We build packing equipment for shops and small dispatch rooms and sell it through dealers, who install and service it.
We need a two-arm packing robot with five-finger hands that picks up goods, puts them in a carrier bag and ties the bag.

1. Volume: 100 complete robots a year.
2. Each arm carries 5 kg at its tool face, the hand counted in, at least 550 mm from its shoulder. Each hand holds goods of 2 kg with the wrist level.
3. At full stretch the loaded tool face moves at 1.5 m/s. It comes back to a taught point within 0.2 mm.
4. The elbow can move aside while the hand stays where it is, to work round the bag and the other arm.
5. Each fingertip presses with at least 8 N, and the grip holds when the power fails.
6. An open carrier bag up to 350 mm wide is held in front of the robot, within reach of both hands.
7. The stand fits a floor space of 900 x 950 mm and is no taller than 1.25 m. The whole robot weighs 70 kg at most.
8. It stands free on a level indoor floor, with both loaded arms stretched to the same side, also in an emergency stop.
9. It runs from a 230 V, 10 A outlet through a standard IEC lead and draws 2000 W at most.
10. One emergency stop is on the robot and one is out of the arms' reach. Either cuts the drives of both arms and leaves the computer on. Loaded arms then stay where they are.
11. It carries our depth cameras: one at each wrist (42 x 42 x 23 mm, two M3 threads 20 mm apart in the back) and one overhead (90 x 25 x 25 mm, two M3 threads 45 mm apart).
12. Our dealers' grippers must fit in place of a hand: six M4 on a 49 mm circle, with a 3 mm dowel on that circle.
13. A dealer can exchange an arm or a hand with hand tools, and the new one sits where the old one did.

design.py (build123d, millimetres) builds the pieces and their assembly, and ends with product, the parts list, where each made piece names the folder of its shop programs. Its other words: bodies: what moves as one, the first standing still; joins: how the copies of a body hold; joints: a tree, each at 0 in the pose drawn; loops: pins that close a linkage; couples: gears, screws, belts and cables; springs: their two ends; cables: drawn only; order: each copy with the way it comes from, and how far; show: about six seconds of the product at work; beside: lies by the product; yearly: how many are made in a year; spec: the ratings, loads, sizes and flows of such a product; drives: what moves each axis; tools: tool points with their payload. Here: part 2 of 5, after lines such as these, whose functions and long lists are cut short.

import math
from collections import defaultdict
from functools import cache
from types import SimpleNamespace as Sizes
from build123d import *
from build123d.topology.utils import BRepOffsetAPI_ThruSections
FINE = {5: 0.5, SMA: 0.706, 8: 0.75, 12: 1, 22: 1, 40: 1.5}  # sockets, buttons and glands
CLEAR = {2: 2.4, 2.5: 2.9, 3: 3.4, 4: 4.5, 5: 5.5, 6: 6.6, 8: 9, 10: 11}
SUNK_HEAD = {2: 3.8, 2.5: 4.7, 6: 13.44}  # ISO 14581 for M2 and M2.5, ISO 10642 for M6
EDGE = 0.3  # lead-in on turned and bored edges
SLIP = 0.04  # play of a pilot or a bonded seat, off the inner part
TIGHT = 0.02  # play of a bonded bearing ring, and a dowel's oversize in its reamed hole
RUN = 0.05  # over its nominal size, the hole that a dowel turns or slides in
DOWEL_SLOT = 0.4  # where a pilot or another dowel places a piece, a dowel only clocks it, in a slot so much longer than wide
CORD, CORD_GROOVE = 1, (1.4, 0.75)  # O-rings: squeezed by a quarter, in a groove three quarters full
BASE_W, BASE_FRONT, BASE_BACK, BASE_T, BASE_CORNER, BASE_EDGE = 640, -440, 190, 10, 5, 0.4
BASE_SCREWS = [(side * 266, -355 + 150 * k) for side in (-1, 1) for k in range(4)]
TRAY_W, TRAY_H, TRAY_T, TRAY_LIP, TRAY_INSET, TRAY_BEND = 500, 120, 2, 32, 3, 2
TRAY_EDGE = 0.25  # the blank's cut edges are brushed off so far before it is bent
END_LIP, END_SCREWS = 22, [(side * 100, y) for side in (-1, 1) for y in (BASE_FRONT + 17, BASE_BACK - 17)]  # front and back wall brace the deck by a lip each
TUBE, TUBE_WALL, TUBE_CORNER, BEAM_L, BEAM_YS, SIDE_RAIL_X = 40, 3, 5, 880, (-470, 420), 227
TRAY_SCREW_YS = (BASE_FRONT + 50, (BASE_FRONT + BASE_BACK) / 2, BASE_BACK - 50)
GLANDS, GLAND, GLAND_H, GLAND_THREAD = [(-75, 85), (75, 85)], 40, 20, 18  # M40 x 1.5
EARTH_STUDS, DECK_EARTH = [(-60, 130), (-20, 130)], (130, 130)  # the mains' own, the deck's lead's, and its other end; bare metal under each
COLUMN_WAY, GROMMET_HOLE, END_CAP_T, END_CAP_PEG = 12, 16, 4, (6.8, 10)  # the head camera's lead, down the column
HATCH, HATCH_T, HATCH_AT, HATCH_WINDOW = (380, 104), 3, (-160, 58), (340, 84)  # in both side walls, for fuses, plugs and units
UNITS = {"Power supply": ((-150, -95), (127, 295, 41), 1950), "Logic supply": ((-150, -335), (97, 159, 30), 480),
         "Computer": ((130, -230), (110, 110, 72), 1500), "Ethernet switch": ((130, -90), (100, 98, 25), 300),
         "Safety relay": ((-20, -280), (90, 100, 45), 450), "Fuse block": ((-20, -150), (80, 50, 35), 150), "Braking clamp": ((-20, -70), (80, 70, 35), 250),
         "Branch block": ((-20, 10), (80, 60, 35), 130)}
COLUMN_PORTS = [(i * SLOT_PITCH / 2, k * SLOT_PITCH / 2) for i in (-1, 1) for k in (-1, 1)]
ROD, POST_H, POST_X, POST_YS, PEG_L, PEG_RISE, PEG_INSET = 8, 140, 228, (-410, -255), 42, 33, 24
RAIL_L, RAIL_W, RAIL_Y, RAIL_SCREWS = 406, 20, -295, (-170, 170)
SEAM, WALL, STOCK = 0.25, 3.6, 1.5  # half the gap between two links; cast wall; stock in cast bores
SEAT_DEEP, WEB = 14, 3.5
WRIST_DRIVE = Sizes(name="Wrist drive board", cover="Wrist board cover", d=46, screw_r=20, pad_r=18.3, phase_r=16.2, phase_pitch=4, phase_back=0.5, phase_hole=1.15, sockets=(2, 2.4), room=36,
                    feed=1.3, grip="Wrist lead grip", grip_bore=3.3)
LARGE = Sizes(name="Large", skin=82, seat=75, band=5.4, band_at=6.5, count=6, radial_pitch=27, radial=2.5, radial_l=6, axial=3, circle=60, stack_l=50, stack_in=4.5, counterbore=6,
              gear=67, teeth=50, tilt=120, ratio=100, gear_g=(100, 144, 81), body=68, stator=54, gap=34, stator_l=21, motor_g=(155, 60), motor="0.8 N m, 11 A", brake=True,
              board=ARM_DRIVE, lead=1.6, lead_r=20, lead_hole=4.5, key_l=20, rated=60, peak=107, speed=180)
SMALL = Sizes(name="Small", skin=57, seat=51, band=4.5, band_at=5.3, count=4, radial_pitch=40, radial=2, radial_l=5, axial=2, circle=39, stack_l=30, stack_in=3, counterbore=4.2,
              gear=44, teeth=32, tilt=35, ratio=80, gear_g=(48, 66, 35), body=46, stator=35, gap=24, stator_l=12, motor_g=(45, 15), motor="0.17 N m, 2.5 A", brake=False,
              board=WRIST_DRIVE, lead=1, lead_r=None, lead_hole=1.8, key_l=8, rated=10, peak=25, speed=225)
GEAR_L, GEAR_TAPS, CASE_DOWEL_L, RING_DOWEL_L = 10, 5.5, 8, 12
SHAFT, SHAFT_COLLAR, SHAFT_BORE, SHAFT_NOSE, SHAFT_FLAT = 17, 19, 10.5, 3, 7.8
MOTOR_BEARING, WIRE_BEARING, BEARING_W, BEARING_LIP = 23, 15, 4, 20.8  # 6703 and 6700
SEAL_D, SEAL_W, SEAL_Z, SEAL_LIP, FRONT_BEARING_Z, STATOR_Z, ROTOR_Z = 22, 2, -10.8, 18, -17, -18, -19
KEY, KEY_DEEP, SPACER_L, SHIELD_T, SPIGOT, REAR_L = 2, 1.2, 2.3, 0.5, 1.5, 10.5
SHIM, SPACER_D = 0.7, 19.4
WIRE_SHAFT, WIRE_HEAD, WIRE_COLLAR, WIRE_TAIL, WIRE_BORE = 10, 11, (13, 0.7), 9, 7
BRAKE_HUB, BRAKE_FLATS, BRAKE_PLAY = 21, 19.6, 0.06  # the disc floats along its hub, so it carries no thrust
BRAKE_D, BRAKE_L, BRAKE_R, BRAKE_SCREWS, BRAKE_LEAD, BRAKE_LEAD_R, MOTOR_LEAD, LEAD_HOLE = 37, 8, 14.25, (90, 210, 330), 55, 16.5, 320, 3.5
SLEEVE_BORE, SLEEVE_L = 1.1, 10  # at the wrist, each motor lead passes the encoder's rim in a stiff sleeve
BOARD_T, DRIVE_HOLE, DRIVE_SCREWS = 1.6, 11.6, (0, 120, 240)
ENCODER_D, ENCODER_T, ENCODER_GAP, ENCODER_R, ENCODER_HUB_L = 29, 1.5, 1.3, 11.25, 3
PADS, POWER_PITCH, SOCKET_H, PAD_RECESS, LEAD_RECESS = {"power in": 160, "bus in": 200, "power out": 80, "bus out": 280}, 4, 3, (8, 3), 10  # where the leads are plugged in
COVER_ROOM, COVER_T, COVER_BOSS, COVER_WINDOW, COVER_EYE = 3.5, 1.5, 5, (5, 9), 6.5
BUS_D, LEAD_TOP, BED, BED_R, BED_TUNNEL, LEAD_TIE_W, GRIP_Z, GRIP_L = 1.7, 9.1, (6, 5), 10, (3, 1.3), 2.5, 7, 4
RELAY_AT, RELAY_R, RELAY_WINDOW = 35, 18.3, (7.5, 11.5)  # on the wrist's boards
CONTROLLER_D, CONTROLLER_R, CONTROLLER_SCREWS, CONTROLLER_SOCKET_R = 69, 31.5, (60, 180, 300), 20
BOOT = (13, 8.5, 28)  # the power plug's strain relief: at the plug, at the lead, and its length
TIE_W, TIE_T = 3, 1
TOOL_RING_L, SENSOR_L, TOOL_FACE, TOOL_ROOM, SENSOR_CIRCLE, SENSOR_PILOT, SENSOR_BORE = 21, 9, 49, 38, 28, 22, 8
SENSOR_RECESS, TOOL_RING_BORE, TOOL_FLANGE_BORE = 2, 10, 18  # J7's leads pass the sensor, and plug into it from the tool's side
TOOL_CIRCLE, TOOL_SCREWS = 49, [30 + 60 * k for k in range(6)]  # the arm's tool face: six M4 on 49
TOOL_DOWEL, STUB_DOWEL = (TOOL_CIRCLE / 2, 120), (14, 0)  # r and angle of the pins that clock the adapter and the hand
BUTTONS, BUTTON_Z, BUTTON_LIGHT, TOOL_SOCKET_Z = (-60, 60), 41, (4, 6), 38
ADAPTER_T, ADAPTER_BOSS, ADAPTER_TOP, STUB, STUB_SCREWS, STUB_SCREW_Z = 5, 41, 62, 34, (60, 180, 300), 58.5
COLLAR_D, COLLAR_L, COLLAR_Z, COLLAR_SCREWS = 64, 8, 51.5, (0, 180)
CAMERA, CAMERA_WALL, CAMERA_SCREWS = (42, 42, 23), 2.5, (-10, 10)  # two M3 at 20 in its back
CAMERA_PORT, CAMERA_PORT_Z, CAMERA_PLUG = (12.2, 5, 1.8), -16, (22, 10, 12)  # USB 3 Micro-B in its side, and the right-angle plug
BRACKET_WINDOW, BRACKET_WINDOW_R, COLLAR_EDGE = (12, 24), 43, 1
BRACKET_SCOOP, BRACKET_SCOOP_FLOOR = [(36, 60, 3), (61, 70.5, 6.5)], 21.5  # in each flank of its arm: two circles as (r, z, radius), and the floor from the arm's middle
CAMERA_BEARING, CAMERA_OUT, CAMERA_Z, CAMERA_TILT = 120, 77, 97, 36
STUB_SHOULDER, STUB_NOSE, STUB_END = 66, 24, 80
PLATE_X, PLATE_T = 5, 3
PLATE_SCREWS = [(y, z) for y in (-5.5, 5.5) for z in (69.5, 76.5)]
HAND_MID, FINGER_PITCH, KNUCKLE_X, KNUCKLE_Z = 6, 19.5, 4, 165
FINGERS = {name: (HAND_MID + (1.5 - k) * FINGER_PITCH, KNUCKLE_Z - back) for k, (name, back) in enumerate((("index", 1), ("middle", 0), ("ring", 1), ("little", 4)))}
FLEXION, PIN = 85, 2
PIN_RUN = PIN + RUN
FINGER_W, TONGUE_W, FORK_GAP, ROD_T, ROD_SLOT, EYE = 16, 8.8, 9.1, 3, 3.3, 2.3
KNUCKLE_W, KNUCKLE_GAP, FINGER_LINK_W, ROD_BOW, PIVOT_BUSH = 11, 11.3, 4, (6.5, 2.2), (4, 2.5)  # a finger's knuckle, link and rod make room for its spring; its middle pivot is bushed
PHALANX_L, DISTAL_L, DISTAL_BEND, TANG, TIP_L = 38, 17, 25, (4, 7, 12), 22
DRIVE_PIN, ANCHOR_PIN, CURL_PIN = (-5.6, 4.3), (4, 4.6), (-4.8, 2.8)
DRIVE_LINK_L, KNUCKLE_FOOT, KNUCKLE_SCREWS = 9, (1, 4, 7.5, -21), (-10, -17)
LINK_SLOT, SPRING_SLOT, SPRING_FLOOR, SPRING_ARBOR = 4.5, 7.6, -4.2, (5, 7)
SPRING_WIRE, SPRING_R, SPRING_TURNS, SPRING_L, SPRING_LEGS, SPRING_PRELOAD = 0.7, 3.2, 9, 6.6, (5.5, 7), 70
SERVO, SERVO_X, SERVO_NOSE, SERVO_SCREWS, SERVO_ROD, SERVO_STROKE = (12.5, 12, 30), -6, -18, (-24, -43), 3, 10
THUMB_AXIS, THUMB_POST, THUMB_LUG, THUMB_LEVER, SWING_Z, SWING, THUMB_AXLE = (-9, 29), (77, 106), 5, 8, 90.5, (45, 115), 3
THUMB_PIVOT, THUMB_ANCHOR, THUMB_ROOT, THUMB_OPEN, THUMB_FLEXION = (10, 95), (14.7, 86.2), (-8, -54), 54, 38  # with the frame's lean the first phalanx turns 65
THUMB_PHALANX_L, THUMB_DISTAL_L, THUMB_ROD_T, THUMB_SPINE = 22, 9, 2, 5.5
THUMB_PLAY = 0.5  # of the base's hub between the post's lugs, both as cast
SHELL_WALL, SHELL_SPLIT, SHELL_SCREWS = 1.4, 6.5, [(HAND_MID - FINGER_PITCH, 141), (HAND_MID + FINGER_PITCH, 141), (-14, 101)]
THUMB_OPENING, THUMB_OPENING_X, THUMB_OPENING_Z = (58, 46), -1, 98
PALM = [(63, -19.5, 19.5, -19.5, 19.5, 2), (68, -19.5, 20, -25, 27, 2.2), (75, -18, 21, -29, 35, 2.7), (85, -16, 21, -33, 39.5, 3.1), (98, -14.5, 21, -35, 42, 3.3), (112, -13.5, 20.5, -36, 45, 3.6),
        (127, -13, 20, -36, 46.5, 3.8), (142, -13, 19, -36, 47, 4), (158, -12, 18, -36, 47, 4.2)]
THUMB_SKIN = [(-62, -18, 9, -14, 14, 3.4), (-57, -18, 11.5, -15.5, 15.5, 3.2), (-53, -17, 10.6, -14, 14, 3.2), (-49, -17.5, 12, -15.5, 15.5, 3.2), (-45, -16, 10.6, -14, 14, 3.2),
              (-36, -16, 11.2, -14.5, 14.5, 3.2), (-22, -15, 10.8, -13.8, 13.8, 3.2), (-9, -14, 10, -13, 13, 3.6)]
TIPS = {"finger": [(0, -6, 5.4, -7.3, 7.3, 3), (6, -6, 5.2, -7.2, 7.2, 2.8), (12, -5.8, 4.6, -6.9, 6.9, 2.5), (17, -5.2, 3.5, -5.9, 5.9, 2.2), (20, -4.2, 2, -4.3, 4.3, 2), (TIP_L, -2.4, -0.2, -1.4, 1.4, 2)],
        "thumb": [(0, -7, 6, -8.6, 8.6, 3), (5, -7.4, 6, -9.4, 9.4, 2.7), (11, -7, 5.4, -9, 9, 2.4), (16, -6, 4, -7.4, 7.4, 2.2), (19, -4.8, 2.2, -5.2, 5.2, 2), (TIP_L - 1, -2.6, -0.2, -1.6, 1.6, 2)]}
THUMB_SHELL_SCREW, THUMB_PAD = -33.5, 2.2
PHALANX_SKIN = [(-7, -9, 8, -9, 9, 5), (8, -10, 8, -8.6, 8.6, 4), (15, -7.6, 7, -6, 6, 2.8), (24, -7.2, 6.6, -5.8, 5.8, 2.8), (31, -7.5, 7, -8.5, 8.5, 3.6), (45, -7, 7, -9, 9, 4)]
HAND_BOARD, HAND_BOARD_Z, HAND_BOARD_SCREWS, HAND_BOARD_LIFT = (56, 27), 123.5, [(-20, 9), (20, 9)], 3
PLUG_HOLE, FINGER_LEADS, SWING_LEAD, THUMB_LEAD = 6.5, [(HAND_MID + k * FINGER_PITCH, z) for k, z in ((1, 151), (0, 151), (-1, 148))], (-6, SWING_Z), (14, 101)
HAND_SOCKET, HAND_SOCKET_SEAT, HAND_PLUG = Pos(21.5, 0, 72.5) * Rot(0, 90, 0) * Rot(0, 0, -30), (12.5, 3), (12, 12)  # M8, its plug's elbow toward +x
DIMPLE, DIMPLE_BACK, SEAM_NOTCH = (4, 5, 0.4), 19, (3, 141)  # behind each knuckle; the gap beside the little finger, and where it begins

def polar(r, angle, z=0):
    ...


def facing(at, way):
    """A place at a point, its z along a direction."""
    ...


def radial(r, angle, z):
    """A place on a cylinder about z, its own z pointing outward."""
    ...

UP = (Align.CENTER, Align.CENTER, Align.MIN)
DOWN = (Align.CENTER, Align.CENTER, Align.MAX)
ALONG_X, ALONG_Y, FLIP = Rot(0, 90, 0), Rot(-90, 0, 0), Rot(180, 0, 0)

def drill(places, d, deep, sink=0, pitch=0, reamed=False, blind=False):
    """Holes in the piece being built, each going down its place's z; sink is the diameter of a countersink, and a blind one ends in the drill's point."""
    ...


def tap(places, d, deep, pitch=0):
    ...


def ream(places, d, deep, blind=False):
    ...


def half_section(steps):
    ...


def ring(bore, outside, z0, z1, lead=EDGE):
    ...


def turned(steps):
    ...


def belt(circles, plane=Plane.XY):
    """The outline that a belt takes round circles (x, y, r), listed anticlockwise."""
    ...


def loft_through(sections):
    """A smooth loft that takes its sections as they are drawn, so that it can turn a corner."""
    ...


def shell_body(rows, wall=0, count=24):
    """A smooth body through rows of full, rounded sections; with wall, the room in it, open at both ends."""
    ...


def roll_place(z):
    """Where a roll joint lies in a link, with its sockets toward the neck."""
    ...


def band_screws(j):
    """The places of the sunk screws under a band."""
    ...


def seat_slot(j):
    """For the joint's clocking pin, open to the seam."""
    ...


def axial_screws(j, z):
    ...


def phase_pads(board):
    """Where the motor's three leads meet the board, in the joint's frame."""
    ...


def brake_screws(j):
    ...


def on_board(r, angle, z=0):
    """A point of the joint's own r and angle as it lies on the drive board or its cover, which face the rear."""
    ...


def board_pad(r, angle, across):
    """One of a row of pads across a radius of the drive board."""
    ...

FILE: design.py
def make_drive_board(board):
    top = Pos(0, 0, BOARD_T)
    with BuildPart() as part:
        revolve(half_section(ring(DRIVE_HOLE, board.d, 0, BOARD_T, 0)), Axis.Z)
        drill([top * Pos(on_board(board.screw_r, angle)) for angle in DRIVE_SCREWS], 2.2, BOARD_T)
        for way, hole in zip((1, -1), board.sockets):
            drill([top * Pos(board_pad(board.pad_r, PADS[name], way * POWER_PITCH / 2)) for name in ("power in", "power out")], hole, BOARD_T)
        drill([top * Pos(at.X, -at.Y) for at in phase_pads(board)], board.phase_hole, BOARD_T)
    return part.part


def bed_place(kind):
    """On the cover, where the onward feed or bus is tied down, x outward."""
    return Rot(0, 0, -PADS[f"{kind} out"]) * Pos(BED_R, 0, COVER_ROOM + COVER_T)


def make_board_cover(board):
    """Printed; it stands on three bosses, with a notch for each plug. Its rounded eye leads the onward leads into the wire shaft, and a tie holds them on a bed, short of their plugs."""
    notches, top = [(angle, board.pad_r, COVER_WINDOW) for angle in PADS.values()] + [(RELAY_AT, RELAY_R, RELAY_WINDOW)] * (board is WRIST_DRIVE), COVER_ROOM + COVER_T
    with BuildPart() as part:
        revolve(half_section([(COVER_EYE, top, 0), (board.d, top), (board.d, COVER_ROOM), (COVER_EYE, COVER_ROOM, 0)]), Axis.Z)
        fillet(part.edges().filter_by(GeomType.CIRCLE).sort_by(SortBy.RADIUS)[:2], 0.7)
        with Locations(*(on_board(board.screw_r, angle) for angle in DRIVE_SCREWS)):
            Cylinder(COVER_BOSS / 2, COVER_ROOM, align=UP)
        drill([Pos(on_board(board.screw_r, angle, top)) for angle in DRIVE_SCREWS], CLEAR[2], top)
        with BuildSketch():
            for angle, r, (deep, wide) in notches:
                with Locations(Rot(0, 0, -angle) * Pos(r + 4, 0)):
                    RectangleRounded(deep + 8, wide, 1)
        extrude(amount=top, mode=Mode.SUBTRACT)
        for kind, d in (("power", board.feed), ("bus", BUS_D)):
            with Locations(bed_place(kind)):
                Box(*BED, LEAD_TOP - d - top, align=UP)
                Box(BED_TUNNEL[0], BED[1], BED_TUNNEL[1], align=UP, mode=Mode.SUBTRACT)
    return part.part


def make_lead_tie():
    """In its bed's frame: through the tunnel and over the leads, its tail cut off."""
    low, high = BED_TUNNEL[1], LEAD_TOP - COVER_ROOM - COVER_T
    with BuildPart() as part:
        with BuildSketch(Plane.YZ):
            with Locations((0, (low + high) / 2)):
                RectangleRounded(BED[1] + 2 * TIE_T, high - low + 2 * TIE_T, TIE_T)
                Rectangle(BED[1], high - low, mode=Mode.SUBTRACT)
        extrude(amount=LEAD_TIE_W / 2, both=True)
        with Locations((0, BED[1] / 2, (low + high) / 2)):
            Box(LEAD_TIE_W + 2, 4, 4, align=(Align.CENTER, Align.MIN, Align.CENTER))
    return part.part


def make_lead_grip(board):
    """As it sits, squeezed between the wire shaft's bore and the three leads; its slit is left off"""
    return turned(ring(board.grip_bore, WIRE_BORE + 0.1, 0, GRIP_L, 0))


def gear_race(j, play=0):
    """The crossed-roller bearing's running face, from the seam down."""
    return [(j.circle + play, -0.8), (j.circle + 2.4 + play, -2), (j.circle + play, -3.2), (j.circle + play, -3.8 - play, 0)]


def dowel_slots(j, place):
    """Radial, as the gear is centred by its rim; both dowels bear on their flanks."""
    with BuildSketch(Plane(place)) as sketch:
        with PolarLocations(j.circle / 2, len(j.dowels), j.dowels[0]):
            SlotCenterToCenter(DOWEL_SLOT, j.axial + RUN)
    return sketch.sketch


def gear_face(j, place):
    """Tapped holes, the dowels' slots and, inside them, the O-ring's groove, in a face of the reducer being built."""
    wide, deep = CORD_GROOVE
    drill([place * hole for hole in axial_screws(j, GEAR_L)], j.axial, GEAR_TAPS)
    extrude(dowel_slots(j, place * Pos(0, 0, GEAR_L)), -GEAR_TAPS, mode=Mode.SUBTRACT)
    add(turned(ring(j.teeth + 1, j.teeth + 1 + 2 * wide, GEAR_L - deep, GEAR_L, 0)).moved(place), mode=Mode.SUBTRACT)


def make_gear_case(j):
    """The reducer's fixed part: flexible gear and outer bearing ring."""
    with BuildPart() as part:
        revolve(half_section([(j.teeth - 1, GEAR_L - 0.5, 0), (j.teeth - 0.1, GEAR_L - 0.5, 0), (j.teeth - 0.1, -3.86), *gear_race(j, 0.06)[::-1], (j.circle + 0.06, 0, 0), (j.gear, 0),
                              (j.gear, -GEAR_L), (j.teeth - 1, -GEAR_L)]), Axis.Z)
        gear_face(j, Rot(0, 0, 2 * j.dowels[0]) * FLIP)
    return part.part


def make_gear_ring(j):
    """The reducer's output: rigid gear and inner bearing ring."""
    with BuildPart() as part:
        revolve(half_section([(j.teeth, GEAR_L, 0), (j.gear, GEAR_L), (j.gear, EDGE), (j.circle, EDGE), *gear_race(j), (j.teeth, -3.8, 0)]), Axis.Z)
        gear_face(j, Pos())
    return part.part


def make_wave_generator(j):
    top, seat = GEAR_L - 1, WIRE_BEARING + TIGHT
    with BuildPart() as part:
        revolve(half_section([(seat, top), (j.teeth - 1.1, top), (j.teeth - 1.1, 2), (SHAFT + 5, 2), (SHAFT + 5, -top), (SHAFT, -top), (SHAFT, SHAFT_NOSE),
                              (WIRE_BEARING - 2, SHAFT_NOSE, 0), (WIRE_BEARING - 2, top - BEARING_W, 0), (seat, top - BEARING_W)]), Axis.Z)
        with Locations((SHAFT_FLAT + TIGHT, 0, -top + 0.5)):
            Box(1, 8, top - 0.5 + SHAFT_NOSE, align=(Align.MIN, Align.CENTER, Align.MIN))
    return part.part


def make_stator(j):
    """Iron stack between two potted winding heads."""
    bore, head = j.gap + 0.6, j.stator - 3.4
    return turned([(bore + 1, STATOR_Z + 0.7), (head, STATOR_Z + 0.7), (head, STATOR_Z), (j.stator - SLIP, STATOR_Z), (j.stator - SLIP, j.stator_end + 2), (j.stator - 1, j.stator_end + 2),
                   (j.stator - 1, j.stator_end, 0.8), (bore + 1, j.stator_end), (bore + 1, j.stator_end + 2), (bore, j.stator_end + 2, 0), (bore, STATOR_Z, 0), (bore + 1, STATOR_Z)])


def keyed(steps):
    """A hub with the keyway for the motor shaft's key."""
    with BuildPart() as part:
        revolve(half_section(steps), Axis.Z)
        Box(SHAFT / 2 + KEY - KEY_DEEP + 0.1, KEY + TIGHT, 200, align=(Align.MIN, Align.CENTER, Align.CENTER), mode=Mode.SUBTRACT)
    return part.part


def make_rotor(j):
    return keyed(ring(SHAFT, j.gap, j.stator_end + 1, ROTOR_Z))


def make_brake_body():
    """Coil, armature and end plate, from the face that lies on the shield."""
    with BuildPart() as part:
        revolve(half_section([(21.5, BRAKE_L), (BRAKE_D, BRAKE_L), (BRAKE_D, 0), (21.5, 0), (21.5, 5.2), (33, 5.2), (33, 6.8), (21.5, 6.8)]), Axis.Z)
        drill([Pos(at) * FLIP for at in brake_screws(LARGE)], 2, 4)
    return part.part


def brake_hub_outline(play=0):
    with BuildSketch() as sketch:
        Circle((BRAKE_HUB + play) / 2)
        Rectangle(BRAKE_D, BRAKE_FLATS + play, mode=Mode.INTERSECT)
    return sketch.sketch


def make_brake_hub():
    """Keyed, between rotor and spacer; two flats drive the disc."""
    with BuildPart() as part:
        add(keyed(ring(SHAFT, BRAKE_HUB, SHIM + SPACER_L - SHIELD_T, BRAKE_L + 2, 0.1)))
        extrude(brake_hub_outline(), BRAKE_L + 2, mode=Mode.INTERSECT)
    return part.part


def make_brake_disc():
    with BuildPart() as part:
        revolve(half_section(ring(SHAFT, 32, 5.3, 6.7)), Axis.Z)
        extrude(brake_hub_outline(BRAKE_PLAY), BRAKE_L, mode=Mode.SUBTRACT)
    return part.part


def make_inner_ring(bore, outside):
    land = bore + 0.38 * (outside - bore)
    return turned([(bore, BEARING_W, 0.2), (land, BEARING_W, 0), (land, 3), (land + 1, 2), (land, 1), (land, 0, 0), (bore, 0, 0.2)])


def make_outer_ring(bore, outside):
    land = bore + 0.38 * (outside - bore) + 0.06
    return turned([(land, BEARING_W - 0.2, 0), (outside - 1.8, BEARING_W - 0.2), (outside - 1.8, BEARING_W, 0), (outside, BEARING_W, 0.2), (outside, 0, 0.2), (outside - 1.8, 0, 0), (outside - 1.8, 0.2),
                   (land, 0.2, 0), (land, 1), (land + 1, 2), (land, 3)])


def make_shaft_seal():
    """A PTFE ring, which the O-ring behind it presses onto the shaft; the two are drawn as one"""
    return turned([(SHAFT + 1.5, 0), (SEAL_D + 3 * TIGHT, 0, 0), (SEAL_D + 3 * TIGHT, -SEAL_W), (SHAFT + 1.5, -SEAL_W), (SHAFT - TIGHT, -1.2), (SHAFT - TIGHT, -0.8)])  # its lip as it lies on the shaft; smaller when free


def make_o_ring(bore):
    with BuildPart() as part:
        Torus((bore + CORD) / 2, CORD / 2)
    return part.part


def make_lead_bush(hole, length=BEARING_W + 1):
    return turned(ring(hole - 0.8, hole + 0.1, -length, 0, 0))


def make_lead_sleeve():
    return turned(ring(SLEEVE_BORE, SMALL.lead_hole + 2 * TIGHT, -SLEEVE_L, 0, 0))


def make_key(j):
    with BuildPart() as part:
        with BuildSketch(Plane.YZ):
            SlotOverall(j.key_l, KEY, rotation=90)
        extrude(amount=KEY)
    return part.part


def make_encoder_disc(shaft, hub):
    """Its hub is pushed home on a shim, in a retaining compound of the weak grade, so that a puller takes it off."""
    long = ENCODER_T + ENCODER_HUB_L
    return turned([(shaft, long, 0.1), (hub, long, 0.1), (hub, ENCODER_T), (ENCODER_D, ENCODER_T, 0.2), (ENCODER_D, 0, 0.2), (shaft, 0, 0.2)])


def make_controller_board():
    with BuildPart() as part:
        Cylinder(CONTROLLER_D / 2, BOARD_T, align=UP)
        drill([Pos(polar(CONTROLLER_R, angle, BOARD_T)) for angle in CONTROLLER_SCREWS], 2.7, BOARD_T)
    return part.part


# ================================================================ tool end
SENSOR_Z, SENSOR_TOP = TOOL_RING_L, TOOL_RING_L + SENSOR_L
TOOL_SEAT = roll_place(0) * FLIP
TOOL_RING_STEPS = [(TOOL_RING_BORE, SENSOR_Z + 1.5), (SENSOR_PILOT - SLIP, SENSOR_Z + 1.5), (SENSOR_PILOT - SLIP, SENSOR_Z), (SMALL.skin, SENSOR_Z, 0.6), (SMALL.skin, SEAM), (SMALL.seat, SEAM),
                   (SMALL.seat, SEAT_DEEP), (SMALL.seat - 4, SEAT_DEEP), (SMALL.seat - 4, SENSOR_Z - WEB), (TOOL_RING_BORE, SENSOR_Z - WEB)]
TOOL_RING_GROOVES = [(SMALL.groove, SMALL.band_at - SMALL.band / 2, SMALL.band_at + SMALL.band / 2), (SMALL.skin - 0.8, 12, 13)]
TOOL_FLANGE_STEPS = [(TOOL_ROOM, TOOL_FACE), (SMALL.skin, TOOL_FACE), (SMALL.skin, SENSOR_TOP, 0.6), (SENSOR_PILOT - SLIP, SENSOR_TOP), (SENSOR_PILOT - SLIP, SENSOR_TOP - 1.5),
                     (TOOL_FLANGE_BORE, SENSOR_TOP - 1.5), (TOOL_FLANGE_BORE, SENSOR_TOP + WEB), (TOOL_ROOM, SENSOR_TOP + WEB)]
ADAPTER_FLOOR = TOOL_FACE + ADAPTER_T
ADAPTER_STEPS = [(STUB, ADAPTER_TOP, 0.5), (ADAPTER_BOSS, ADAPTER_TOP, 0.8), (ADAPTER_BOSS, ADAPTER_FLOOR), (SMALL.skin, ADAPTER_FLOOR, 0.6), (SMALL.skin, TOOL_FACE), (TOOL_ROOM - SLIP, TOOL_FACE),
                 (TOOL_ROOM - SLIP, TOOL_FACE - 2, 0.5), (STUB - 12, TOOL_FACE - 2), (STUB - 12, ADAPTER_FLOOR), (STUB, ADAPTER_FLOOR)]
STUB_STEPS = [(0, STUB_END), (STUB_NOSE, STUB_END, 0.5), (STUB_NOSE, STUB_SHOULDER), (STUB - SLIP, STUB_SHOULDER, 0.5), (STUB - SLIP, ADAPTER_FLOOR, 0.5), (STUB - 12, ADAPTER_FLOOR), (STUB - 12, ADAPTER_TOP), (0, ADAPTER_TOP)]


def sensor_screws(z, first):
    return [Pos(polar(SENSOR_CIRCLE / 2, first + 90 * k, z)) for k in range(4)]


def make_tool_ring():
    with BuildPart() as part:
        revolve(half_section(TOOL_RING_STEPS), Axis.Z)
        for floor, z0, z1 in TOOL_RING_GROOVES:
            revolve(half_section(ring(floor, SMALL.skin + 2, z0, z1, 0)), Axis.Z, mode=Mode.SUBTRACT)
        add(seat_slot(SMALL).moved(TOOL_SEAT), mode=Mode.SUBTRACT)
        drill([TOOL_SEAT * hole for hole in band_screws(SMALL)], CLEAR[SMALL.radial], WALL, SUNK_HEAD[SMALL.radial] + 0.1)
        drill(sensor_screws(SENSOR_Z, 0), CLEAR[3], WEB)
    return part.part


def make_force_sensor():
    under, over = SENSOR_Z + SENSOR_RECESS, SENSOR_TOP - SENSOR_RECESS
    with BuildPart() as part:
        revolve(half_section([(SENSOR_PILOT, SENSOR_TOP), (SMALL.skin - 0.6, SENSOR_TOP), (SMALL.skin - 0.6, SENSOR_Z), (SENSOR_PILOT, SENSOR_Z), (SENSOR_PILOT, under), (SENSOR_BORE, under),
                              (SENSOR_BORE, over), (SENSOR_PILOT, over)]), Axis.Z)
        drill([place * FLIP for place in sensor_screws(SENSOR_Z, 0)] + sensor_screws(SENSOR_TOP, 45), 3, 6)
    return part.part


def make_tool_flange():
    wall = (SMALL.skin - TOOL_ROOM) / 2
    with BuildPart() as part:
        revolve(half_section(TOOL_FLANGE_STEPS), Axis.Z)
        drill(sensor_screws(SENSOR_TOP + WEB, 45), CLEAR[3], WEB)
        tap([Pos(polar(TOOL_CIRCLE / 2, angle, TOOL_FACE)) for angle in TOOL_SCREWS], 4, 8)
        ream([Pos(polar(*TOOL_DOWEL, TOOL_FACE))], 3, 5, blind=True)
        tap([radial(SMALL.skin / 2, angle, BUTTON_Z) for angle in BUTTONS], 8, wall + 1, FINE[8])
        tap([radial(SMALL.skin / 2, 0, TOOL_SOCKET_Z)], 5, wall + 1, FINE[5])
    return part.part


def make_button():
    """Lit push button in its bezel, from the face that bears."""
    with BuildPart() as part:
        with BuildSketch():
            RectangleRounded(12, 13, 3)
        extrude(amount=5, taper=8)
        with Locations((0, 0, 5)):
            Cylinder(3.6, 1, align=UP)
        revolve(half_section(ring(*BUTTON_LIGHT, 5.7, 6, 0)), Axis.Z, mode=Mode.SUBTRACT)
        Cylinder(4, 10, align=DOWN)
    return part.part


def make_socket(thread, collar, out, inside, ribs):
    """A round panel socket with its plug's sleeve, from the face that bears."""
    with BuildPart() as part:
        revolve(half_section([(0, out), (collar - 2, out, 0.5), (collar - 2, out * 0.6), (collar, out * 0.6, 0.5), (collar, 0, 0), (thread, 0), (thread, -inside), (0, -inside)]), Axis.Z)
        for k in range(ribs):
            revolve(half_section(ring(collar - 1.2, collar + 1, 5 + 2.5 * k, 6 + 2.5 * k, 0)), Axis.Z, mode=Mode.SUBTRACT)
    return part.part


def make_plug_boot():
    wide, narrow, long = BOOT
    return turned([(0, long), (narrow, long), (wide, 0), (0, 0)])


def make_hand_socket():
    """With its right-angle plug, from the face that bears."""
    high, long = HAND_PLUG
    with BuildPart() as part:
        revolve(half_section([(0, high + 3.5), (9, high + 3.5, 1.5), (9, 8), (10.5, 8, 0.5), (10.5, 2.5, 0.5), (9, 2.5), (9, 1.5), (11, 1.5), (11, 0, 0), (8, 0), (8, -7), (0, -7)]), Axis.Z)
        with Locations(Pos(0, 0, high) * ALONG_X):
            Cone(3.3, 2.6, long, align=UP)
    return part.part


def make_wrist_adapter():
    with BuildPart() as part:
        revolve(half_section(ADAPTER_STEPS), Axis.Z)
        drill([Pos(polar(TOOL_CIRCLE / 2, angle, ADAPTER_FLOOR)) for angle in TOOL_SCREWS], CLEAR[4], ADAPTER_T)
        ream([Pos(polar(*TOOL_DOWEL, ADAPTER_FLOOR))], 3 + RUN, ADAPTER_T)
        ream([Pos(polar(*STUB_DOWEL, ADAPTER_FLOOR))], PIN, ADAPTER_T + 2)
        drill([radial(ADAPTER_BOSS / 2, angle, STUB_SCREW_Z) for angle in STUB_SCREWS], CLEAR[3], 5)
        tap([radial(SMALL.skin / 2, angle, COLLAR_Z) for angle in COLLAR_SCREWS], 3, 6.5)
    return part.part


CAMERA_PLACE = Rot(0, 0, CAMERA_BEARING) * Pos(CAMERA_OUT, 0, CAMERA_Z) * Rot(0, -CAMERA_TILT, 0)
PORT_PLACE = Pos(0, CAMERA[1] / 2, CAMERA_PORT_Z) * Rot(0, 0, 180)  # on the camera, its y inward


def make_camera_bracket(side):
    """A collar round the wrist, an arm and a hood for the camera."""
    hood, deep = CAMERA[0] + 2 * CAMERA_WALL, CAMERA[2] + CAMERA_WALL
    root = Plane(Rot(0, 0, CAMERA_BEARING) * Pos(SMALL.skin / 2 - 12, 0, COLLAR_Z) * ALONG_X)
    with BuildPart() as part:
        with BuildSketch(root, mode=Mode.PRIVATE) as at_collar:
            RectangleRounded(COLLAR_L - 0.6, 49, 1)
        with BuildSketch(Plane(CAMERA_PLACE * Pos(-hood / 2 + 3.5, 0, -deep / 2 - 1) * ALONG_X), mode=Mode.PRIVATE) as at_hood:
            RectangleRounded(deep - 2.2, hood - 0.4, 1)
        add(loft_through([end.sketch.wire() for end in (at_collar, at_hood)]))  # corner to corner, so that each scoop keeps a full rim
        for way in (-1, 1):
            flank = Plane(Rot(0, 0, CAMERA_BEARING) * Plane.XZ.offset(way * BRACKET_SCOOP_FLOOR).location)
            extrude(belt(BRACKET_SCOOP, flank), way * COLLAR_L, mode=Mode.SUBTRACT)
        with BuildSketch(Plane(Rot(0, 0, CAMERA_BEARING) * Pos(BRACKET_WINDOW_R, 0))):
            RectangleRounded(*BRACKET_WINDOW, 4)
        extrude(amount=CAMERA_Z, mode=Mode.SUBTRACT)
        with Locations((0, 0, COLLAR_Z)):
            add(turned(ring(SMALL.skin - 4, COLLAR_D, -COLLAR_L / 2, COLLAR_L / 2, COLLAR_EDGE)))
            Cylinder(SMALL.skin / 2 + 0.15, 3 * COLLAR_L, mode=Mode.SUBTRACT)
        with BuildSketch(Plane(CAMERA_PLACE * Pos(0, 0, -deep))):
            RectangleRounded(hood, hood, 3)
        extrude(amount=deep - 2)
        with BuildSketch(Plane(CAMERA_PLACE)):
            RectangleRounded(CAMERA[0] + 0.5, CAMERA[1] + 0.5, 5)
        extrude(amount=-CAMERA[2], mode=Mode.SUBTRACT)
        drill([CAMERA_PLACE * Pos(0, y, -CAMERA[2]) for y in CAMERA_SCREWS], CLEAR[3], CAMERA_WALL)
        with Locations(CAMERA_PLACE * PORT_PLACE):  # the plug's window
            Box(CAMERA_PLUG[0] + 1, 4 * CAMERA_WALL, CAMERA_PLUG[2] + 1, align=(Align.CENTER, Align.MAX, Align.CENTER), mode=Mode.SUBTRACT)
        drill([radial(COLLAR_D / 2 + 1, angle, COLLAR_Z) for angle in COLLAR_SCREWS], CLEAR[3], 6)
        if side == "right":
            mirror(about=Plane.XZ, mode=Mode.REPLACE)
    return part.part


def make_camera():
    with BuildPart() as part:
        with BuildSketch():
            RectangleRounded(*CAMERA[:2], 5)
        extrude(amount=-CAMERA[2])
        with BuildSketch():
            RectangleRounded(CAMERA[0] - 4, CAMERA[1] - 4, 3)
        extrude(amount=-0.5, mode=Mode.SUBTRACT)
        drill([Pos(0, y, -CAMERA[2]) * FLIP for y in CAMERA_SCREWS], 3, 5)
        with Locations(PORT_PLACE):
            Box(*CAMERA_PORT, align=(Align.CENTER, Align.MIN, Align.CENTER), mode=Mode.SUBTRACT)
    return part.part


def make_camera_plug():
    """From the mouth of its port; its lead leaves toward the camera's back."""
    with BuildPart() as part:
        Box(*CAMERA_PLUG, align=(Align.CENTER, Align.MAX, Align.CENTER))
        fillet(part.edges().filter_by(Axis.Y), 2)
        Box(CAMERA_PORT[0] + TIGHT, CAMERA_PORT[1] - 0.5, CAMERA_PORT[2] + TIGHT, align=(Align.CENTER, Align.MIN, Align.CENTER))
    return part.part


def make_camera_window():
    with BuildPart() as part:
        with BuildSketch():
            RectangleRounded(CAMERA[0] - 4, CAMERA[1] - 4, 3)
        extrude(amount=-0.5)
        drill([Pos(0, y) for y in (-9, 9)], 7, 0.2)
    return part.part


# ================================================================ hand
def across(at, width):
    """The place of a pin's hole at (x, z), on the +y side of a piece that wide."""
    return Pos(at[0], width / 2, at[1]) * ALONG_Y


def cut_gap(width, z0, z1, x0=-20, x1=20):
    """A gap between two cheeks of the piece being built."""
    with Locations(((x0 + x1) / 2, 0, (z0 + z1) / 2)):
        Box(x1 - x0, width, z1 - z0, mode=Mode.SUBTRACT)


def side_faces(shape):
    return shape.faces().filter_by(Axis.Y)


def knuckle_lugs():
    return belt([(0, 0, 3), (KNUCKLE_FOOT[1], -6, 0), (KNUCKLE_FOOT[2], -6, 0), (*ANCHOR_PIN, EYE + 0.2)], Plane.XZ)


def knuckle_holes(wide):
    ream([across((0, 0), wide)], PIN_RUN, wide)
    ream([across(ANCHOR_PIN, wide)], PIN, wide)

@cache
def knuckle_casting():
    _, under, top, back = KNUCKLE_FOOT
    with BuildPart() as part:
        extrude(knuckle_lugs(), KNUCKLE_W / 2, both=True)
        with Locations((under, 0, back)):
            Box(top - under, KNUCKLE_W, -6 - back, align=(Align.MIN, Align.CENTER, Align.MIN))
        cut_gap(SPRING_SLOT, SPRING_FLOOR, 10)
        cut_gap(SPRING_SLOT, back, 10, x1=under)
    return part.part


def make_knuckle():
    with BuildPart() as part:
        add(knuckle_casting())
        knuckle_holes(KNUCKLE_W)
        drill([Pos(KNUCKLE_FOOT[2], 0, z) * ALONG_X for z in KNUCKLE_SCREWS], CLEAR[2], KNUCKLE_FOOT[2] - KNUCKLE_FOOT[1])
    return part.part


def root_gap(length):
    """Between a phalanx' cheeks at the knuckle."""
    return KNUCKLE_GAP if length == PHALANX_L else FORK_GAP


@cache
def phalanx_casting(length):
    """Two cheeks, with a bridge under the coupling rod; a finger's has a rounded waist and a second bridge over the rod."""
    with BuildPart() as part:
        extrude(belt([(0, 0, 4.8), (1, 0.45 * length, 6.5), (0, length, 5), (-2, 0.55 * length, 6), (*DRIVE_PIN, 3)], Plane.XZ), FINGER_W / 2, both=True)
        if length == PHALANX_L:
            add(shell_body(PHALANX_SKIN), mode=Mode.INTERSECT)
            cut_gap(ROD_SLOT + 1, 0, 19, x0=-3.2)
            cut_gap(ROD_SLOT + 1, 19, 21)
            cut_gap(ROD_SLOT + 1, 21, length, x1=3.7)
        else:
            fillet([edge for face in side_faces(part) for edge in face.edges()], 1.4)
            cut_gap(ROD_SLOT + 1, 0, length, x0=-4.8)
        cut_gap(root_gap(length), -10, 10.2)
        cut_gap(FORK_GAP, length - 8.6, length + 10)
    return part.part


def phalanx_pins(length):
    return [across(at, FINGER_W) for at in ((0, 0), DRIVE_PIN, (0, length))]


def make_phalanx(length):
    with BuildPart() as part:
        add(phalanx_casting(length))
        ream(phalanx_pins(length), PIN, FINGER_W)
    return part.part


def tip_place(length):
    """Where the rubber tip begins on an outer phalanx."""
    return Pos(0, 0, length) * Rot(0, -DISTAL_BEND, 0) * Pos(0, 0, 8 if length == DISTAL_L else 3)


@cache
def distal_casting(length):
    """The outer phalanx: a forked tongue, a body with a fixed bend, and a tang for the tip."""
    end = tip_place(length)
    corner = lambda x: ((end * Pos(x, 0, 0)).position.X, (end * Pos(x, 0, 0)).position.Z)
    with BuildPart() as part:
        with BuildSketch(Plane.XZ):
            Polygon((-3.4, 7), (5.3, 7), (5.3, length + 1), corner(5), corner(-5), (-4.9, length - 0.8), align=None)
        extrude(amount=FINGER_W / 2 - 1, both=True)
        fillet([edge for face in side_faces(part) for edge in face.edges() if 7.1 < edge.center().Z and (edge.center() - Vector(end.position.X, edge.center().Y, end.position.Z)).length > 0.1], 2.5)
        extrude(belt([(0, 0, 4.2), (4.2, 7.5, 0), (-4.8, 7.5, 0), (*CURL_PIN, EYE + 0.1)], Plane.XZ), TONGUE_W / 2, both=True)
        with Locations(end):
            Box(*TANG, align=UP)
        cut_gap(ROD_SLOT, -10, 7)
    return part.part


def make_distal(length):
    with BuildPart() as part:
        add(distal_casting(length))
        ream([across((0, 0), TONGUE_W)], PIVOT_BUSH[0] if length == DISTAL_L else PIN_RUN, TONGUE_W)
        ream([across(CURL_PIN, TONGUE_W)], PIN, TONGUE_W)
    return part.part


def make_pivot_bush():
    return turned(ring(PIN_RUN, PIVOT_BUSH[0] + TIGHT, 0, PIVOT_BUSH[1], 0.1))


def make_tip(digit):
    with BuildPart() as part:
        add(shell_body(TIPS[digit]))
        Box(TANG[0] + 0.1, TANG[1] + 0.1, TANG[2] + 0.2, align=UP, mode=Mode.SUBTRACT)
    return part.part


def rod_length(phalanx):
    return math.dist(ANCHOR_PIN, (CURL_PIN[0], CURL_PIN[1] + phalanx))


def make_rod(length, thick=ROD_T):
    """A flat link with an eye at each end, along x."""
    with BuildPart() as part:
        with BuildSketch():
            if length == DRIVE_LINK_L:
                with Locations((length / 2, 0)):
                    SlotCenterToCenter(length, 2 * EYE)
            else:
                Rectangle(length, 3, align=(Align.MIN, Align.CENTER))
                with Locations((0, 0), (length, 0)):
                    Circle(EYE)
        extrude(amount=thick)
        ream([Pos(x, 0, thick) for x in (0, length)], PIN_RUN, thick)
    return part.part


def make_finger_rod():
    """Along x from the anchor's pin, bowed round the spring."""
    length, (knee, bow) = rod_length(PHALANX_L), ROD_BOW
    with BuildPart() as part:
        with BuildSketch():
            Polygon((0, -1.5), (knee, -1.5 - bow), (length, -1.5), (length, 1.5), (knee, 1.5 - bow), (0, 1.5), align=None)
            with Locations((0, 0), (length, 0)):
                Circle(EYE)
        extrude(amount=ROD_T)
        ream([Pos(x, 0, ROD_T) for x in (0, length)], PIN_RUN, ROD_T)
    return part.part


def make_finger_link():
    """Along x from the servo's pin; the finger's pin lies at the far end of the slot."""
    with BuildPart() as part:
        with BuildSketch():
            with Locations((DRIVE_LINK_L / 2, 0)):
                SlotCenterToCenter(DRIVE_LINK_L, FINGER_LINK_W)
            with Locations((DRIVE_LINK_L - LINK_SLOT / 2, 0)):
                SlotCenterToCenter(LINK_SLOT, PIN_RUN, mode=Mode.SUBTRACT)
        extrude(amount=ROD_T)
        ream([Pos(0, 0, ROD_T)], PIN_RUN, ROD_T)
    return part.part


def spring_line(flexion):
    """A finger spring's middle line, its z along the knuckle's pin: the angles at which its legs leave the coil, to lie on the anchor's pin and the drive's, and their tips."""
    off = lambda pin: math.degrees(math.acos((SPRING_R + (PIN + SPRING_WIRE) / 2) / math.hypot(*pin)))
    first, last = bearing((0, 0), ANCHOR_PIN) + off(ANCHOR_PIN), bearing((0, 0), DRIVE_PIN) + flexion - off(DRIVE_PIN)
    return first, last, [polar(SPRING_R, angle, way * SPRING_L / 2) + polar(long, angle + 90 * way) for angle, way, long in zip((first, last), (-1, 1), SPRING_LEGS)]


def make_finger_spring(flexion):
    """As it sits at that flexion, its coils drawn as a ring"""
    first, last, tips = spring_line(flexion)
    with BuildPart() as part:
        revolve(half_section(ring(2 * SPRING_R - SPRING_WIRE - 0.05, 2 * SPRING_R + SPRING_WIRE + 0.05, -(SPRING_L + SPRING_WIRE) / 2 - 0.05, (SPRING_L + SPRING_WIRE) / 2 + 0.05, 0)), Axis.Z)
        for angle, tip in zip((first, last), tips):
            root = polar(SPRING_R, angle, tip.Z)
            with Locations(facing(root, tip - root)):
                Cylinder(SPRING_WIRE / 2, (tip - root).length, align=UP)
    return part.part


def make_spring_arbor():
    return turned(ring(PIN + 0.2, SPRING_ARBOR[0], -SPRING_ARBOR[1] / 2, SPRING_ARBOR[1] / 2, 0))


def make_servo_case():
    """From the middle of its nose, the rod toward +z, the mounting face toward +x."""
    high, wide, long = SERVO
    top = KNUCKLE_FOOT[0] - SERVO_X
    with BuildPart() as part:
        with BuildSketch():
            with Locations((top - high / 2, 0)):
                RectangleRounded(high, wide, 2)
        extrude(amount=-long)
        drill([Pos()], SERVO_ROD + 0.06, 3)
        drill([Pos(0, 0, -2)], SERVO_ROD + 2.06, SERVO_STROKE + 2.4)
        drill([Pos(top, 0, z - SERVO_NOSE) * ALONG_X for z in SERVO_SCREWS], 2, 4)
    return part.part


SERVO_REACH = DRIVE_PIN[1] - DRIVE_LINK_L - SERVO_NOSE  # of the fork's pin, with the rod right out


def make_servo_rod():
    """From the pin of its fork."""
    with BuildPart() as part:
        revolve(half_section([(0, -2.5), (SERVO_ROD, -2.5, 0), (SERVO_ROD, -SERVO_REACH - 2.3), (SERVO_ROD + 2, -SERVO_REACH - 2.3, 0), (SERVO_ROD + 2, -SERVO_REACH - 4.3, 0), (0, -SERVO_REACH - 4.3)]), Axis.Z)
        extrude(belt([(0, 0, 2.1), (-2.1, -3, 0), (2.1, -3, 0)], Plane.XZ), 3, both=True)
        cut_gap(ROD_SLOT, -EYE - 0.1, 5)
        drill([across((0, 0), 6)], PIN, 6)
    return part.part


def swing_nose():
    """The y of the swing servo's nose."""
    return swing_linkage(SWING[1])[1] - SERVO_REACH


def palm_plate_holes():
    """(y, z, diameter, tapped)"""
    holes = [(y, z, CLEAR[2.5], False) for y, z in PLATE_SCREWS] + [(y, z, 2.6, False) for y, z in SHELL_SCREWS] + [(y, z, PLUG_HOLE, False) for y, z in (*FINGER_LEADS, SWING_LEAD, THUMB_LEAD)]
    for y, z in FINGERS.values():
        holes += [(y, z + dz, 2, True) for dz in KNUCKLE_SCREWS] + [(y, z + dz, CLEAR[2], False) for dz in SERVO_SCREWS]
    holes += [(swing_nose() + dz - SERVO_NOSE, SWING_Z, CLEAR[2], False) for dz in SERVO_SCREWS] + [(THUMB_AXIS[1], z, CLEAR[2], False) for z in thumb_post_screws()]
    return holes + [(HAND_MID + y, HAND_BOARD_Z + z, 2, True) for y, z in HAND_BOARD_SCREWS]


def palm_plate_outline():
    front = [(y + way * (FINGER_PITCH / 2 if 0 < k + (way < 0) < 4 else 6), z - 6.5) for k, (y, z) in enumerate(FINGERS.values()) for way in (1, -1)]
    corners = [(-11, STUB_SHOULDER + 0.5), (11, STUB_SHOULDER + 0.5), (31, 76), (33.5, 84), (33.5, 104), (front[0][0], 118), *front, (front[-1][0], 104), (-25, 82)]
    return [corner for corner, before in zip(corners, corners[-1:] + corners) if corner != before]


def make_palm_plate():
    """Flat, its x the hand's y and its y the hand's z; turned over for the right hand."""
    with BuildPart() as part:
        with BuildSketch():
            Polygon(*palm_plate_outline(), align=None)
        extrude(amount=PLATE_T)
        for y, z, d, tapped in palm_plate_holes():
            (tap if tapped else drill)([Pos(y, z, PLATE_T)], d, PLATE_T)
    return part.part


def make_wrist_stub():
    with BuildPart() as part:
        revolve(half_section(STUB_STEPS), Axis.Z)
        with Locations((PLATE_X, 0, STUB_SHOULDER)):
            Box(STUB, STUB, STUB, align=(Align.MIN, Align.CENTER, Align.MIN), mode=Mode.SUBTRACT)
        tap([Pos(PLATE_X, y, z) * ALONG_X for y, z in PLATE_SCREWS], 2.5, 6.5)
        tap([radial(STUB / 2, angle, STUB_SCREW_Z) for angle in STUB_SCREWS], 3, 7)
        ream([Pos(polar(*STUB_DOWEL, ADAPTER_FLOOR)) * FLIP], PIN_RUN, 4, blind=True)
    return part.part


def thumb_post_screws():
    return THUMB_POST[0] + THUMB_LUG / 2, THUMB_POST[1] - THUMB_LUG / 2


@cache
def thumb_post_casting():
    """About the thumb's swing axis."""
    top = PLATE_X - THUMB_AXIS[0]
    with BuildPart() as part:
        extrude(belt([(0, 0, 4), (top, -4, 0), (top, 4, 0)], Plane.XY.offset(THUMB_POST[0])), THUMB_POST[1] - THUMB_POST[0])
        cut_gap(20, THUMB_POST[0] + THUMB_LUG, THUMB_POST[1] - THUMB_LUG, x1=top - 2.5)
    return part.part


def make_thumb_post():
    with BuildPart() as part:
        add(thumb_post_casting())
        ream([Pos(0, 0, THUMB_POST[1])], THUMB_AXLE, THUMB_POST[1] - THUMB_POST[0])
        tap([Pos(PLATE_X - THUMB_AXIS[0], 0, z) * ALONG_X for z in thumb_post_screws()], 2, 6.5)
    return part.part


THUMB_HUB = THUMB_POST[0] + THUMB_LUG + THUMB_PLAY / 2, THUMB_POST[1] - THUMB_LUG - THUMB_PLAY / 2
LEVER_TOP = SWING_Z - ROD_T / 2 - 0.1


@cache
def thumb_base_casting():
    """About the swing axis, x outward: hub, lever, and two cheeks for the thumb's root."""
    with BuildPart() as part:
        extrude(belt([(0, 0, 3.5), (5.5, -FINGER_W / 2, 0), (5.5, FINGER_W / 2, 0)], Plane.XY.offset(THUMB_HUB[0])), THUMB_HUB[1] - THUMB_HUB[0])
        extrude(belt([(0, 0, 3.3), (-THUMB_LEVER, 0, EYE)], Plane.XY.offset(LEVER_TOP - 3)), 3)
        extrude(belt([(5.5, THUMB_HUB[0], 0), (*THUMB_ANCHOR, 3), (*THUMB_PIVOT, 4), (5.5, THUMB_HUB[1], 0)], Plane.XZ), FINGER_W / 2, both=True)
        cut_gap(FORK_GAP, 70, 110, x0=5.5)
    return part.part


def make_thumb_base():
    with BuildPart() as part:
        add(thumb_base_casting())
        ream([Pos(0, 0, THUMB_HUB[1])], THUMB_AXLE + RUN, THUMB_HUB[1] - THUMB_HUB[0])
        ream([Pos(-THUMB_LEVER, 0, LEVER_TOP)], PIN, 3)
        ream([across(THUMB_PIVOT, FINGER_W)], PIN, FINGER_W)
        ream([across(THUMB_ANCHOR, FINGER_W)], PIN, FINGER_W)
    return part.part


@cache
def thumb_frame_casting():
    """From the thumb's knuckle: lugs, a spine that carries the servo, and a leg down to the root pivot."""
    under, top = KNUCKLE_FOOT[0], THUMB_SPINE
    with BuildPart() as part:
        extrude(knuckle_lugs(), TONGUE_W / 2, both=True)
        with BuildSketch(Plane.XZ):
            Polygon((under, -4), (under, THUMB_ROOT[1]), (top, THUMB_ROOT[1]), (top, -4), align=None)
        extrude(amount=TONGUE_W / 2, both=True)
        extrude(belt([(*THUMB_ROOT, 3.3), (top - 3.3, THUMB_ROOT[1], 3.3)], Plane.XZ), TONGUE_W / 2, both=True)
        with Locations((top, 0, THUMB_SHELL_SCREW)):  # the shell's seat, as high as the servo's screws
            Box(THUMB_PAD, TONGUE_W, 7, align=(Align.MIN, Align.CENTER, Align.CENTER))
        cut_gap(ROD_SLOT, -3.5, 10)
    return part.part


def make_thumb_frame():
    under, top = KNUCKLE_FOOT[0], THUMB_SPINE
    with BuildPart() as part:
        add(thumb_frame_casting())
        knuckle_holes(TONGUE_W)
        ream([across(THUMB_ROOT, TONGUE_W)], PIN_RUN, TONGUE_W)
        drill([Pos(top, 0, z) * ALONG_X for z in SERVO_SCREWS], CLEAR[2], top - under)
        tap([Pos(top + THUMB_PAD, 0, THUMB_SHELL_SCREW) * ALONG_X], 2, top + THUMB_PAD - under)
    return part.part


def make_thumb_shell():
    """With two folds at its root, which is cut back to clear the palm as the thumb leans."""
    seat = THUMB_SPINE + THUMB_PAD
    with BuildPart() as part:
        add(shell_body(THUMB_SKIN, count=36))
        with BuildPart(mode=Mode.SUBTRACT):
            add(shell_body(THUMB_SKIN, SHELL_WALL - 0.2, count=36))
            with Locations(Pos(seat, 0, THUMB_SHELL_SCREW) * ALONG_X):
                Cylinder(3.2, 10, align=UP, mode=Mode.SUBTRACT)
        for lean in (thumb_lean(0), thumb_lean(THUMB_FLEXION)):
            with Locations(Pos(THUMB_ROOT[0], 0, THUMB_ROOT[1]) * Rot(0, -lean, 0) * Pos(5 - THUMB_PIVOT[0], 0, 0)):
                Box(30, 40, 80, align=(Align.MAX, Align.CENTER, Align.CENTER), mode=Mode.SUBTRACT)
        drill([Pos(seat + 6, 0, THUMB_SHELL_SCREW) * ALONG_X], CLEAR[2], 6)
        drill([Pos(seat + 6, 0, THUMB_SHELL_SCREW) * ALONG_X], 4.2, 4.4)
    return part.part


def make_hand_shell(side, back):
    """The back or the palm of the hand; three screws draw both onto the palm plate."""
    way = 1 if back else -1
    with BuildPart() as part:
        add(shell_body(PALM))
        with BuildPart(mode=Mode.SUBTRACT):
            add(shell_body(PALM, SHELL_WALL))
            with Locations(*(Pos(PLATE_X + PLATE_T * back, y, z) * Rot(0, 90 * way, 0) for y, z in SHELL_SCREWS)):
                Cylinder(2.7 if back else 3.4, 30, align=UP, mode=Mode.SUBTRACT)
        with BuildPart(mode=Mode.INTERSECT if back else Mode.SUBTRACT):  # the back's share, which comes further round beside the thumb
            with Locations((SHELL_SPLIT, 0, 0)):
                Box(40, 200, 400, align=(Align.MIN, Align.CENTER, Align.CENTER))
            with BuildSketch(Plane.YZ.offset(THUMB_OPENING_X)):
                with Locations((THUMB_AXIS[1] + 8, THUMB_OPENING_Z)):
                    RectangleRounded(*THUMB_OPENING, 9)
            extrude(amount=10)
        with BuildSketch(Plane.XY.offset(STUB_SHOULDER + 1)):  # room for the stub as the shell goes on
            with Locations((-5 * way, 0)):
                SlotCenterToCenter(10, STUB + 0.4)
        extrude(amount=-6, mode=Mode.SUBTRACT)
        for y, z in FINGERS.values():  # a scallop behind each knuckle
            with Locations(Pos(0, y, z + (1.5 if back else -3)) * ALONG_X):
                Cylinder(FINGER_PITCH / 2 + 2.5, 60, mode=Mode.SUBTRACT)
        if back:
            drill([Pos(PLATE_X + PLATE_T, y, z) * Rot(0, -90, 0) for y, z in SHELL_SCREWS], 1.7, 7.5)
            with Locations(HAND_SOCKET):
                Cylinder(HAND_SOCKET_SEAT[0] / 2, HAND_SOCKET_SEAT[1], align=DOWN)
            drill([HAND_SOCKET], 8.2, HAND_SOCKET_SEAT[1])
            with BuildPart(mode=Mode.SUBTRACT):
                with BuildSketch(Plane.YZ):
                    with Locations(*((y, z - DIMPLE_BACK) for y, z in FINGERS.values())):
                        RectangleRounded(*DIMPLE[:2], 1.2)
                extrude(amount=30)
                add(shell_body(PALM, DIMPLE[2]), mode=Mode.SUBTRACT)
        else:
            drill([Pos(PLATE_X, y, z) * ALONG_X for y, z in SHELL_SCREWS], 2.6, 30)
            drill([Pos(PLATE_X - 4, y, z) * ALONG_X for y, z in SHELL_SCREWS], 4.6, 30)
            with BuildSketch(Plane.YZ):  # the thumb's opening
                with Locations((THUMB_AXIS[1] + 8, THUMB_OPENING_Z)):
                    RectangleRounded(*THUMB_OPENING, 9)
            extrude(amount=-30, mode=Mode.SUBTRACT)
            with BuildSketch(Plane.XZ.offset(30)):
                with Locations((SHELL_SPLIT, SEAM_NOTCH[1] + 15)):
                    RectangleRounded(2 * SEAM_NOTCH[0], 30, 2)
            extrude(amount=10, mode=Mode.SUBTRACT)
        if side == "right":
            mirror(about=Plane.XZ, mode=Mode.REPLACE)
    return part.part


def make_hand_board():
    with BuildPart() as part:
        Box(*HAND_BOARD, BOARD_T, align=UP)
        drill([Pos(x, y, BOARD_T) for x, y in HAND_BOARD_SCREWS], 2.2, BOARD_T)
    return part.part


# ---------------------------------------------------------------- linkages, in the plane (x, z) of a finger; flexion turns z toward -x
def turn(at, angle):
    c, s, _ = polar(1, angle)
    return at[0] * c - at[1] * s, at[0] * s + at[1] * c


def bearing(a, b):
    return math.degrees(math.atan2(b[1] - a[1], b[0] - a[0]))


def crossing(a, ra, b, rb, near):
    """Where two circles cross, nearest to a point."""
    gap = math.dist(a, b)
    swing = math.degrees(math.acos((ra * ra + gap * gap - rb * rb) / (2 * ra * gap)))
    return min((tuple(Vector(*a) + polar(ra, bearing(a, b) + way * swing))[:2] for way in (-1, 1)), key=lambda p: math.dist(p, near))


def finger_linkage(phalanx, flexion):
    """The pins of a finger at that flexion, and the outer phalanx' angle."""
    middle, drive = turn((0, phalanx), flexion), turn(DRIVE_PIN, flexion)
    near = turn(CURL_PIN, 2 * flexion)
    curl = crossing(middle, math.hypot(*CURL_PIN), ANCHOR_PIN, rod_length(phalanx), (middle[0] + near[0], middle[1] + near[1]))
    fork = SERVO_X, drive[1] - math.sqrt(DRIVE_LINK_L ** 2 - (drive[0] - SERVO_X) ** 2)
    return Sizes(middle=middle, drive=drive, curl=curl, fork=fork, outer=bearing(middle, curl) - bearing((0, 0), CURL_PIN))


def thumb_drive_pin(flexion):
    """From the thumb's root pivot, in its frame."""
    x, z = turn(DRIVE_PIN, flexion)
    return x - THUMB_ROOT[0], z - THUMB_ROOT[1]


THUMB_ROD_L = math.dist(THUMB_ANCHOR, tuple(Vector(*THUMB_PIVOT) + Vector(*turn(thumb_drive_pin(0), -THUMB_OPEN)))[:2])


def thumb_lean(flexion):
    """How far the thumb's frame leans out from the hand's axis; its rod draws it in as the thumb bends."""
    pin = thumb_drive_pin(flexion)
    at = crossing(THUMB_PIVOT, math.hypot(*pin), THUMB_ANCHOR, THUMB_ROD_L, (100, 150))
    return bearing((0, 0), pin) - bearing(THUMB_PIVOT, at)


def swing_linkage(swing):
    """The lever's pin (x, y) and the fork's y, with the thumb swung that far from the side of the hand."""
    x, y, _ = Vector(*THUMB_AXIS) + polar(THUMB_LEVER, swing - 90)
    return (x, y), y - math.sqrt(DRIVE_LINK_L ** 2 - (x - KNUCKLE_X - SERVO_X) ** 2)


# ================================================================ stand
def make_top_plate():
    """In place, its underside at z = 0."""
    with BuildPart() as part:
        with BuildSketch():
            with Locations((0, (BASE_FRONT + BASE_BACK) / 2)):
                RectangleRounded(BASE_W, BASE_BACK - BASE_FRONT, BASE_CORNER)
        extrude(amount=BASE_T)
        chamfer(part.faces().filter_by(Axis.Z).edges(), BASE_EDGE)
        for d, places in top_plate_holes().items():
            drill([Pos(x, y, BASE_T) for x, y in places], d, BASE_T)
        drill([Pos(x, y, BASE_T) for x, y in BASE_SCREWS + END_SCREWS], CLEAR[6], BASE_T, SUNK_HEAD[6])
        tap([Pos(DECK_EARTH) * FLIP], 4, 7.5)
    return part.part


POSTS = [(side * POST_X, y) for side in (-1, 1) for y in POST_YS]


def top_plate_holes():
    return {CLEAR[8]: COLUMN_PORTS, CLEAR[4]: POSTS, CLEAR[6]: [(x, RAIL_Y) for x in RAIL_SCREWS], GLAND + 0.5: GLANDS, GROMMET_HOLE: [(0, 0)]}


def unit_screws(name):
    w, d, _ = UNITS[name][1]
    return [(way * (w / 2 - 12), way * (d / 2 - 12)) for way in (-1, 1)]


TRAY_FRONT, TRAY_BACK = BASE_FRONT + TRAY_INSET, BASE_BACK - TRAY_INSET
TRAY_OUT = TRAY_BEND + TRAY_T
TRAY_END_W = TRAY_W - 2 * TRAY_OUT - 1
TRAY_SCREWS = [(side * SIDE_RAIL_X, y) for side in (-1, 1) for y in TRAY_SCREW_YS]


def tray_floor_holes():
    return [(x, y, CLEAR[8]) for x, y in TRAY_SCREWS] + [(at[0] + x, at[1] + y, CLEAR[4]) for name, (at, _, _) in UNITS.items() for x, y in unit_screws(name)] + [(*at, CLEAR[4]) for at in EARTH_STUDS]


def hatch_place(side):
    """On the outside of a side wall, from the tray's origin."""
    return Plane((side * TRAY_W / 2, *HATCH_AT), x_dir=(0, side, 0), z_dir=(side, 0, 0)).location


def bent_strip(corners, plane, width):
    """The tray's sheet along a line of its middle, with rounded bends and broken edges."""
    with BuildPart() as part:
        with BuildSketch(plane):
            with BuildLine():
                FilletPolyline(*corners, radius=TRAY_BEND + TRAY_T / 2)
            trace(line_width=TRAY_T)
        extrude(amount=width / 2, both=True)
        cut_faces = part.faces().filter_by(Axis(plane.origin, plane.z_dir)) + [part.faces().sort_by_distance(plane.from_local_coords(end))[0] for end in (corners[0], corners[-1])]
        chamfer([edge for edge in cut_faces.edges() if edge.length > TRAY_T + TRAY_EDGE], TRAY_EDGE)
    return part.part
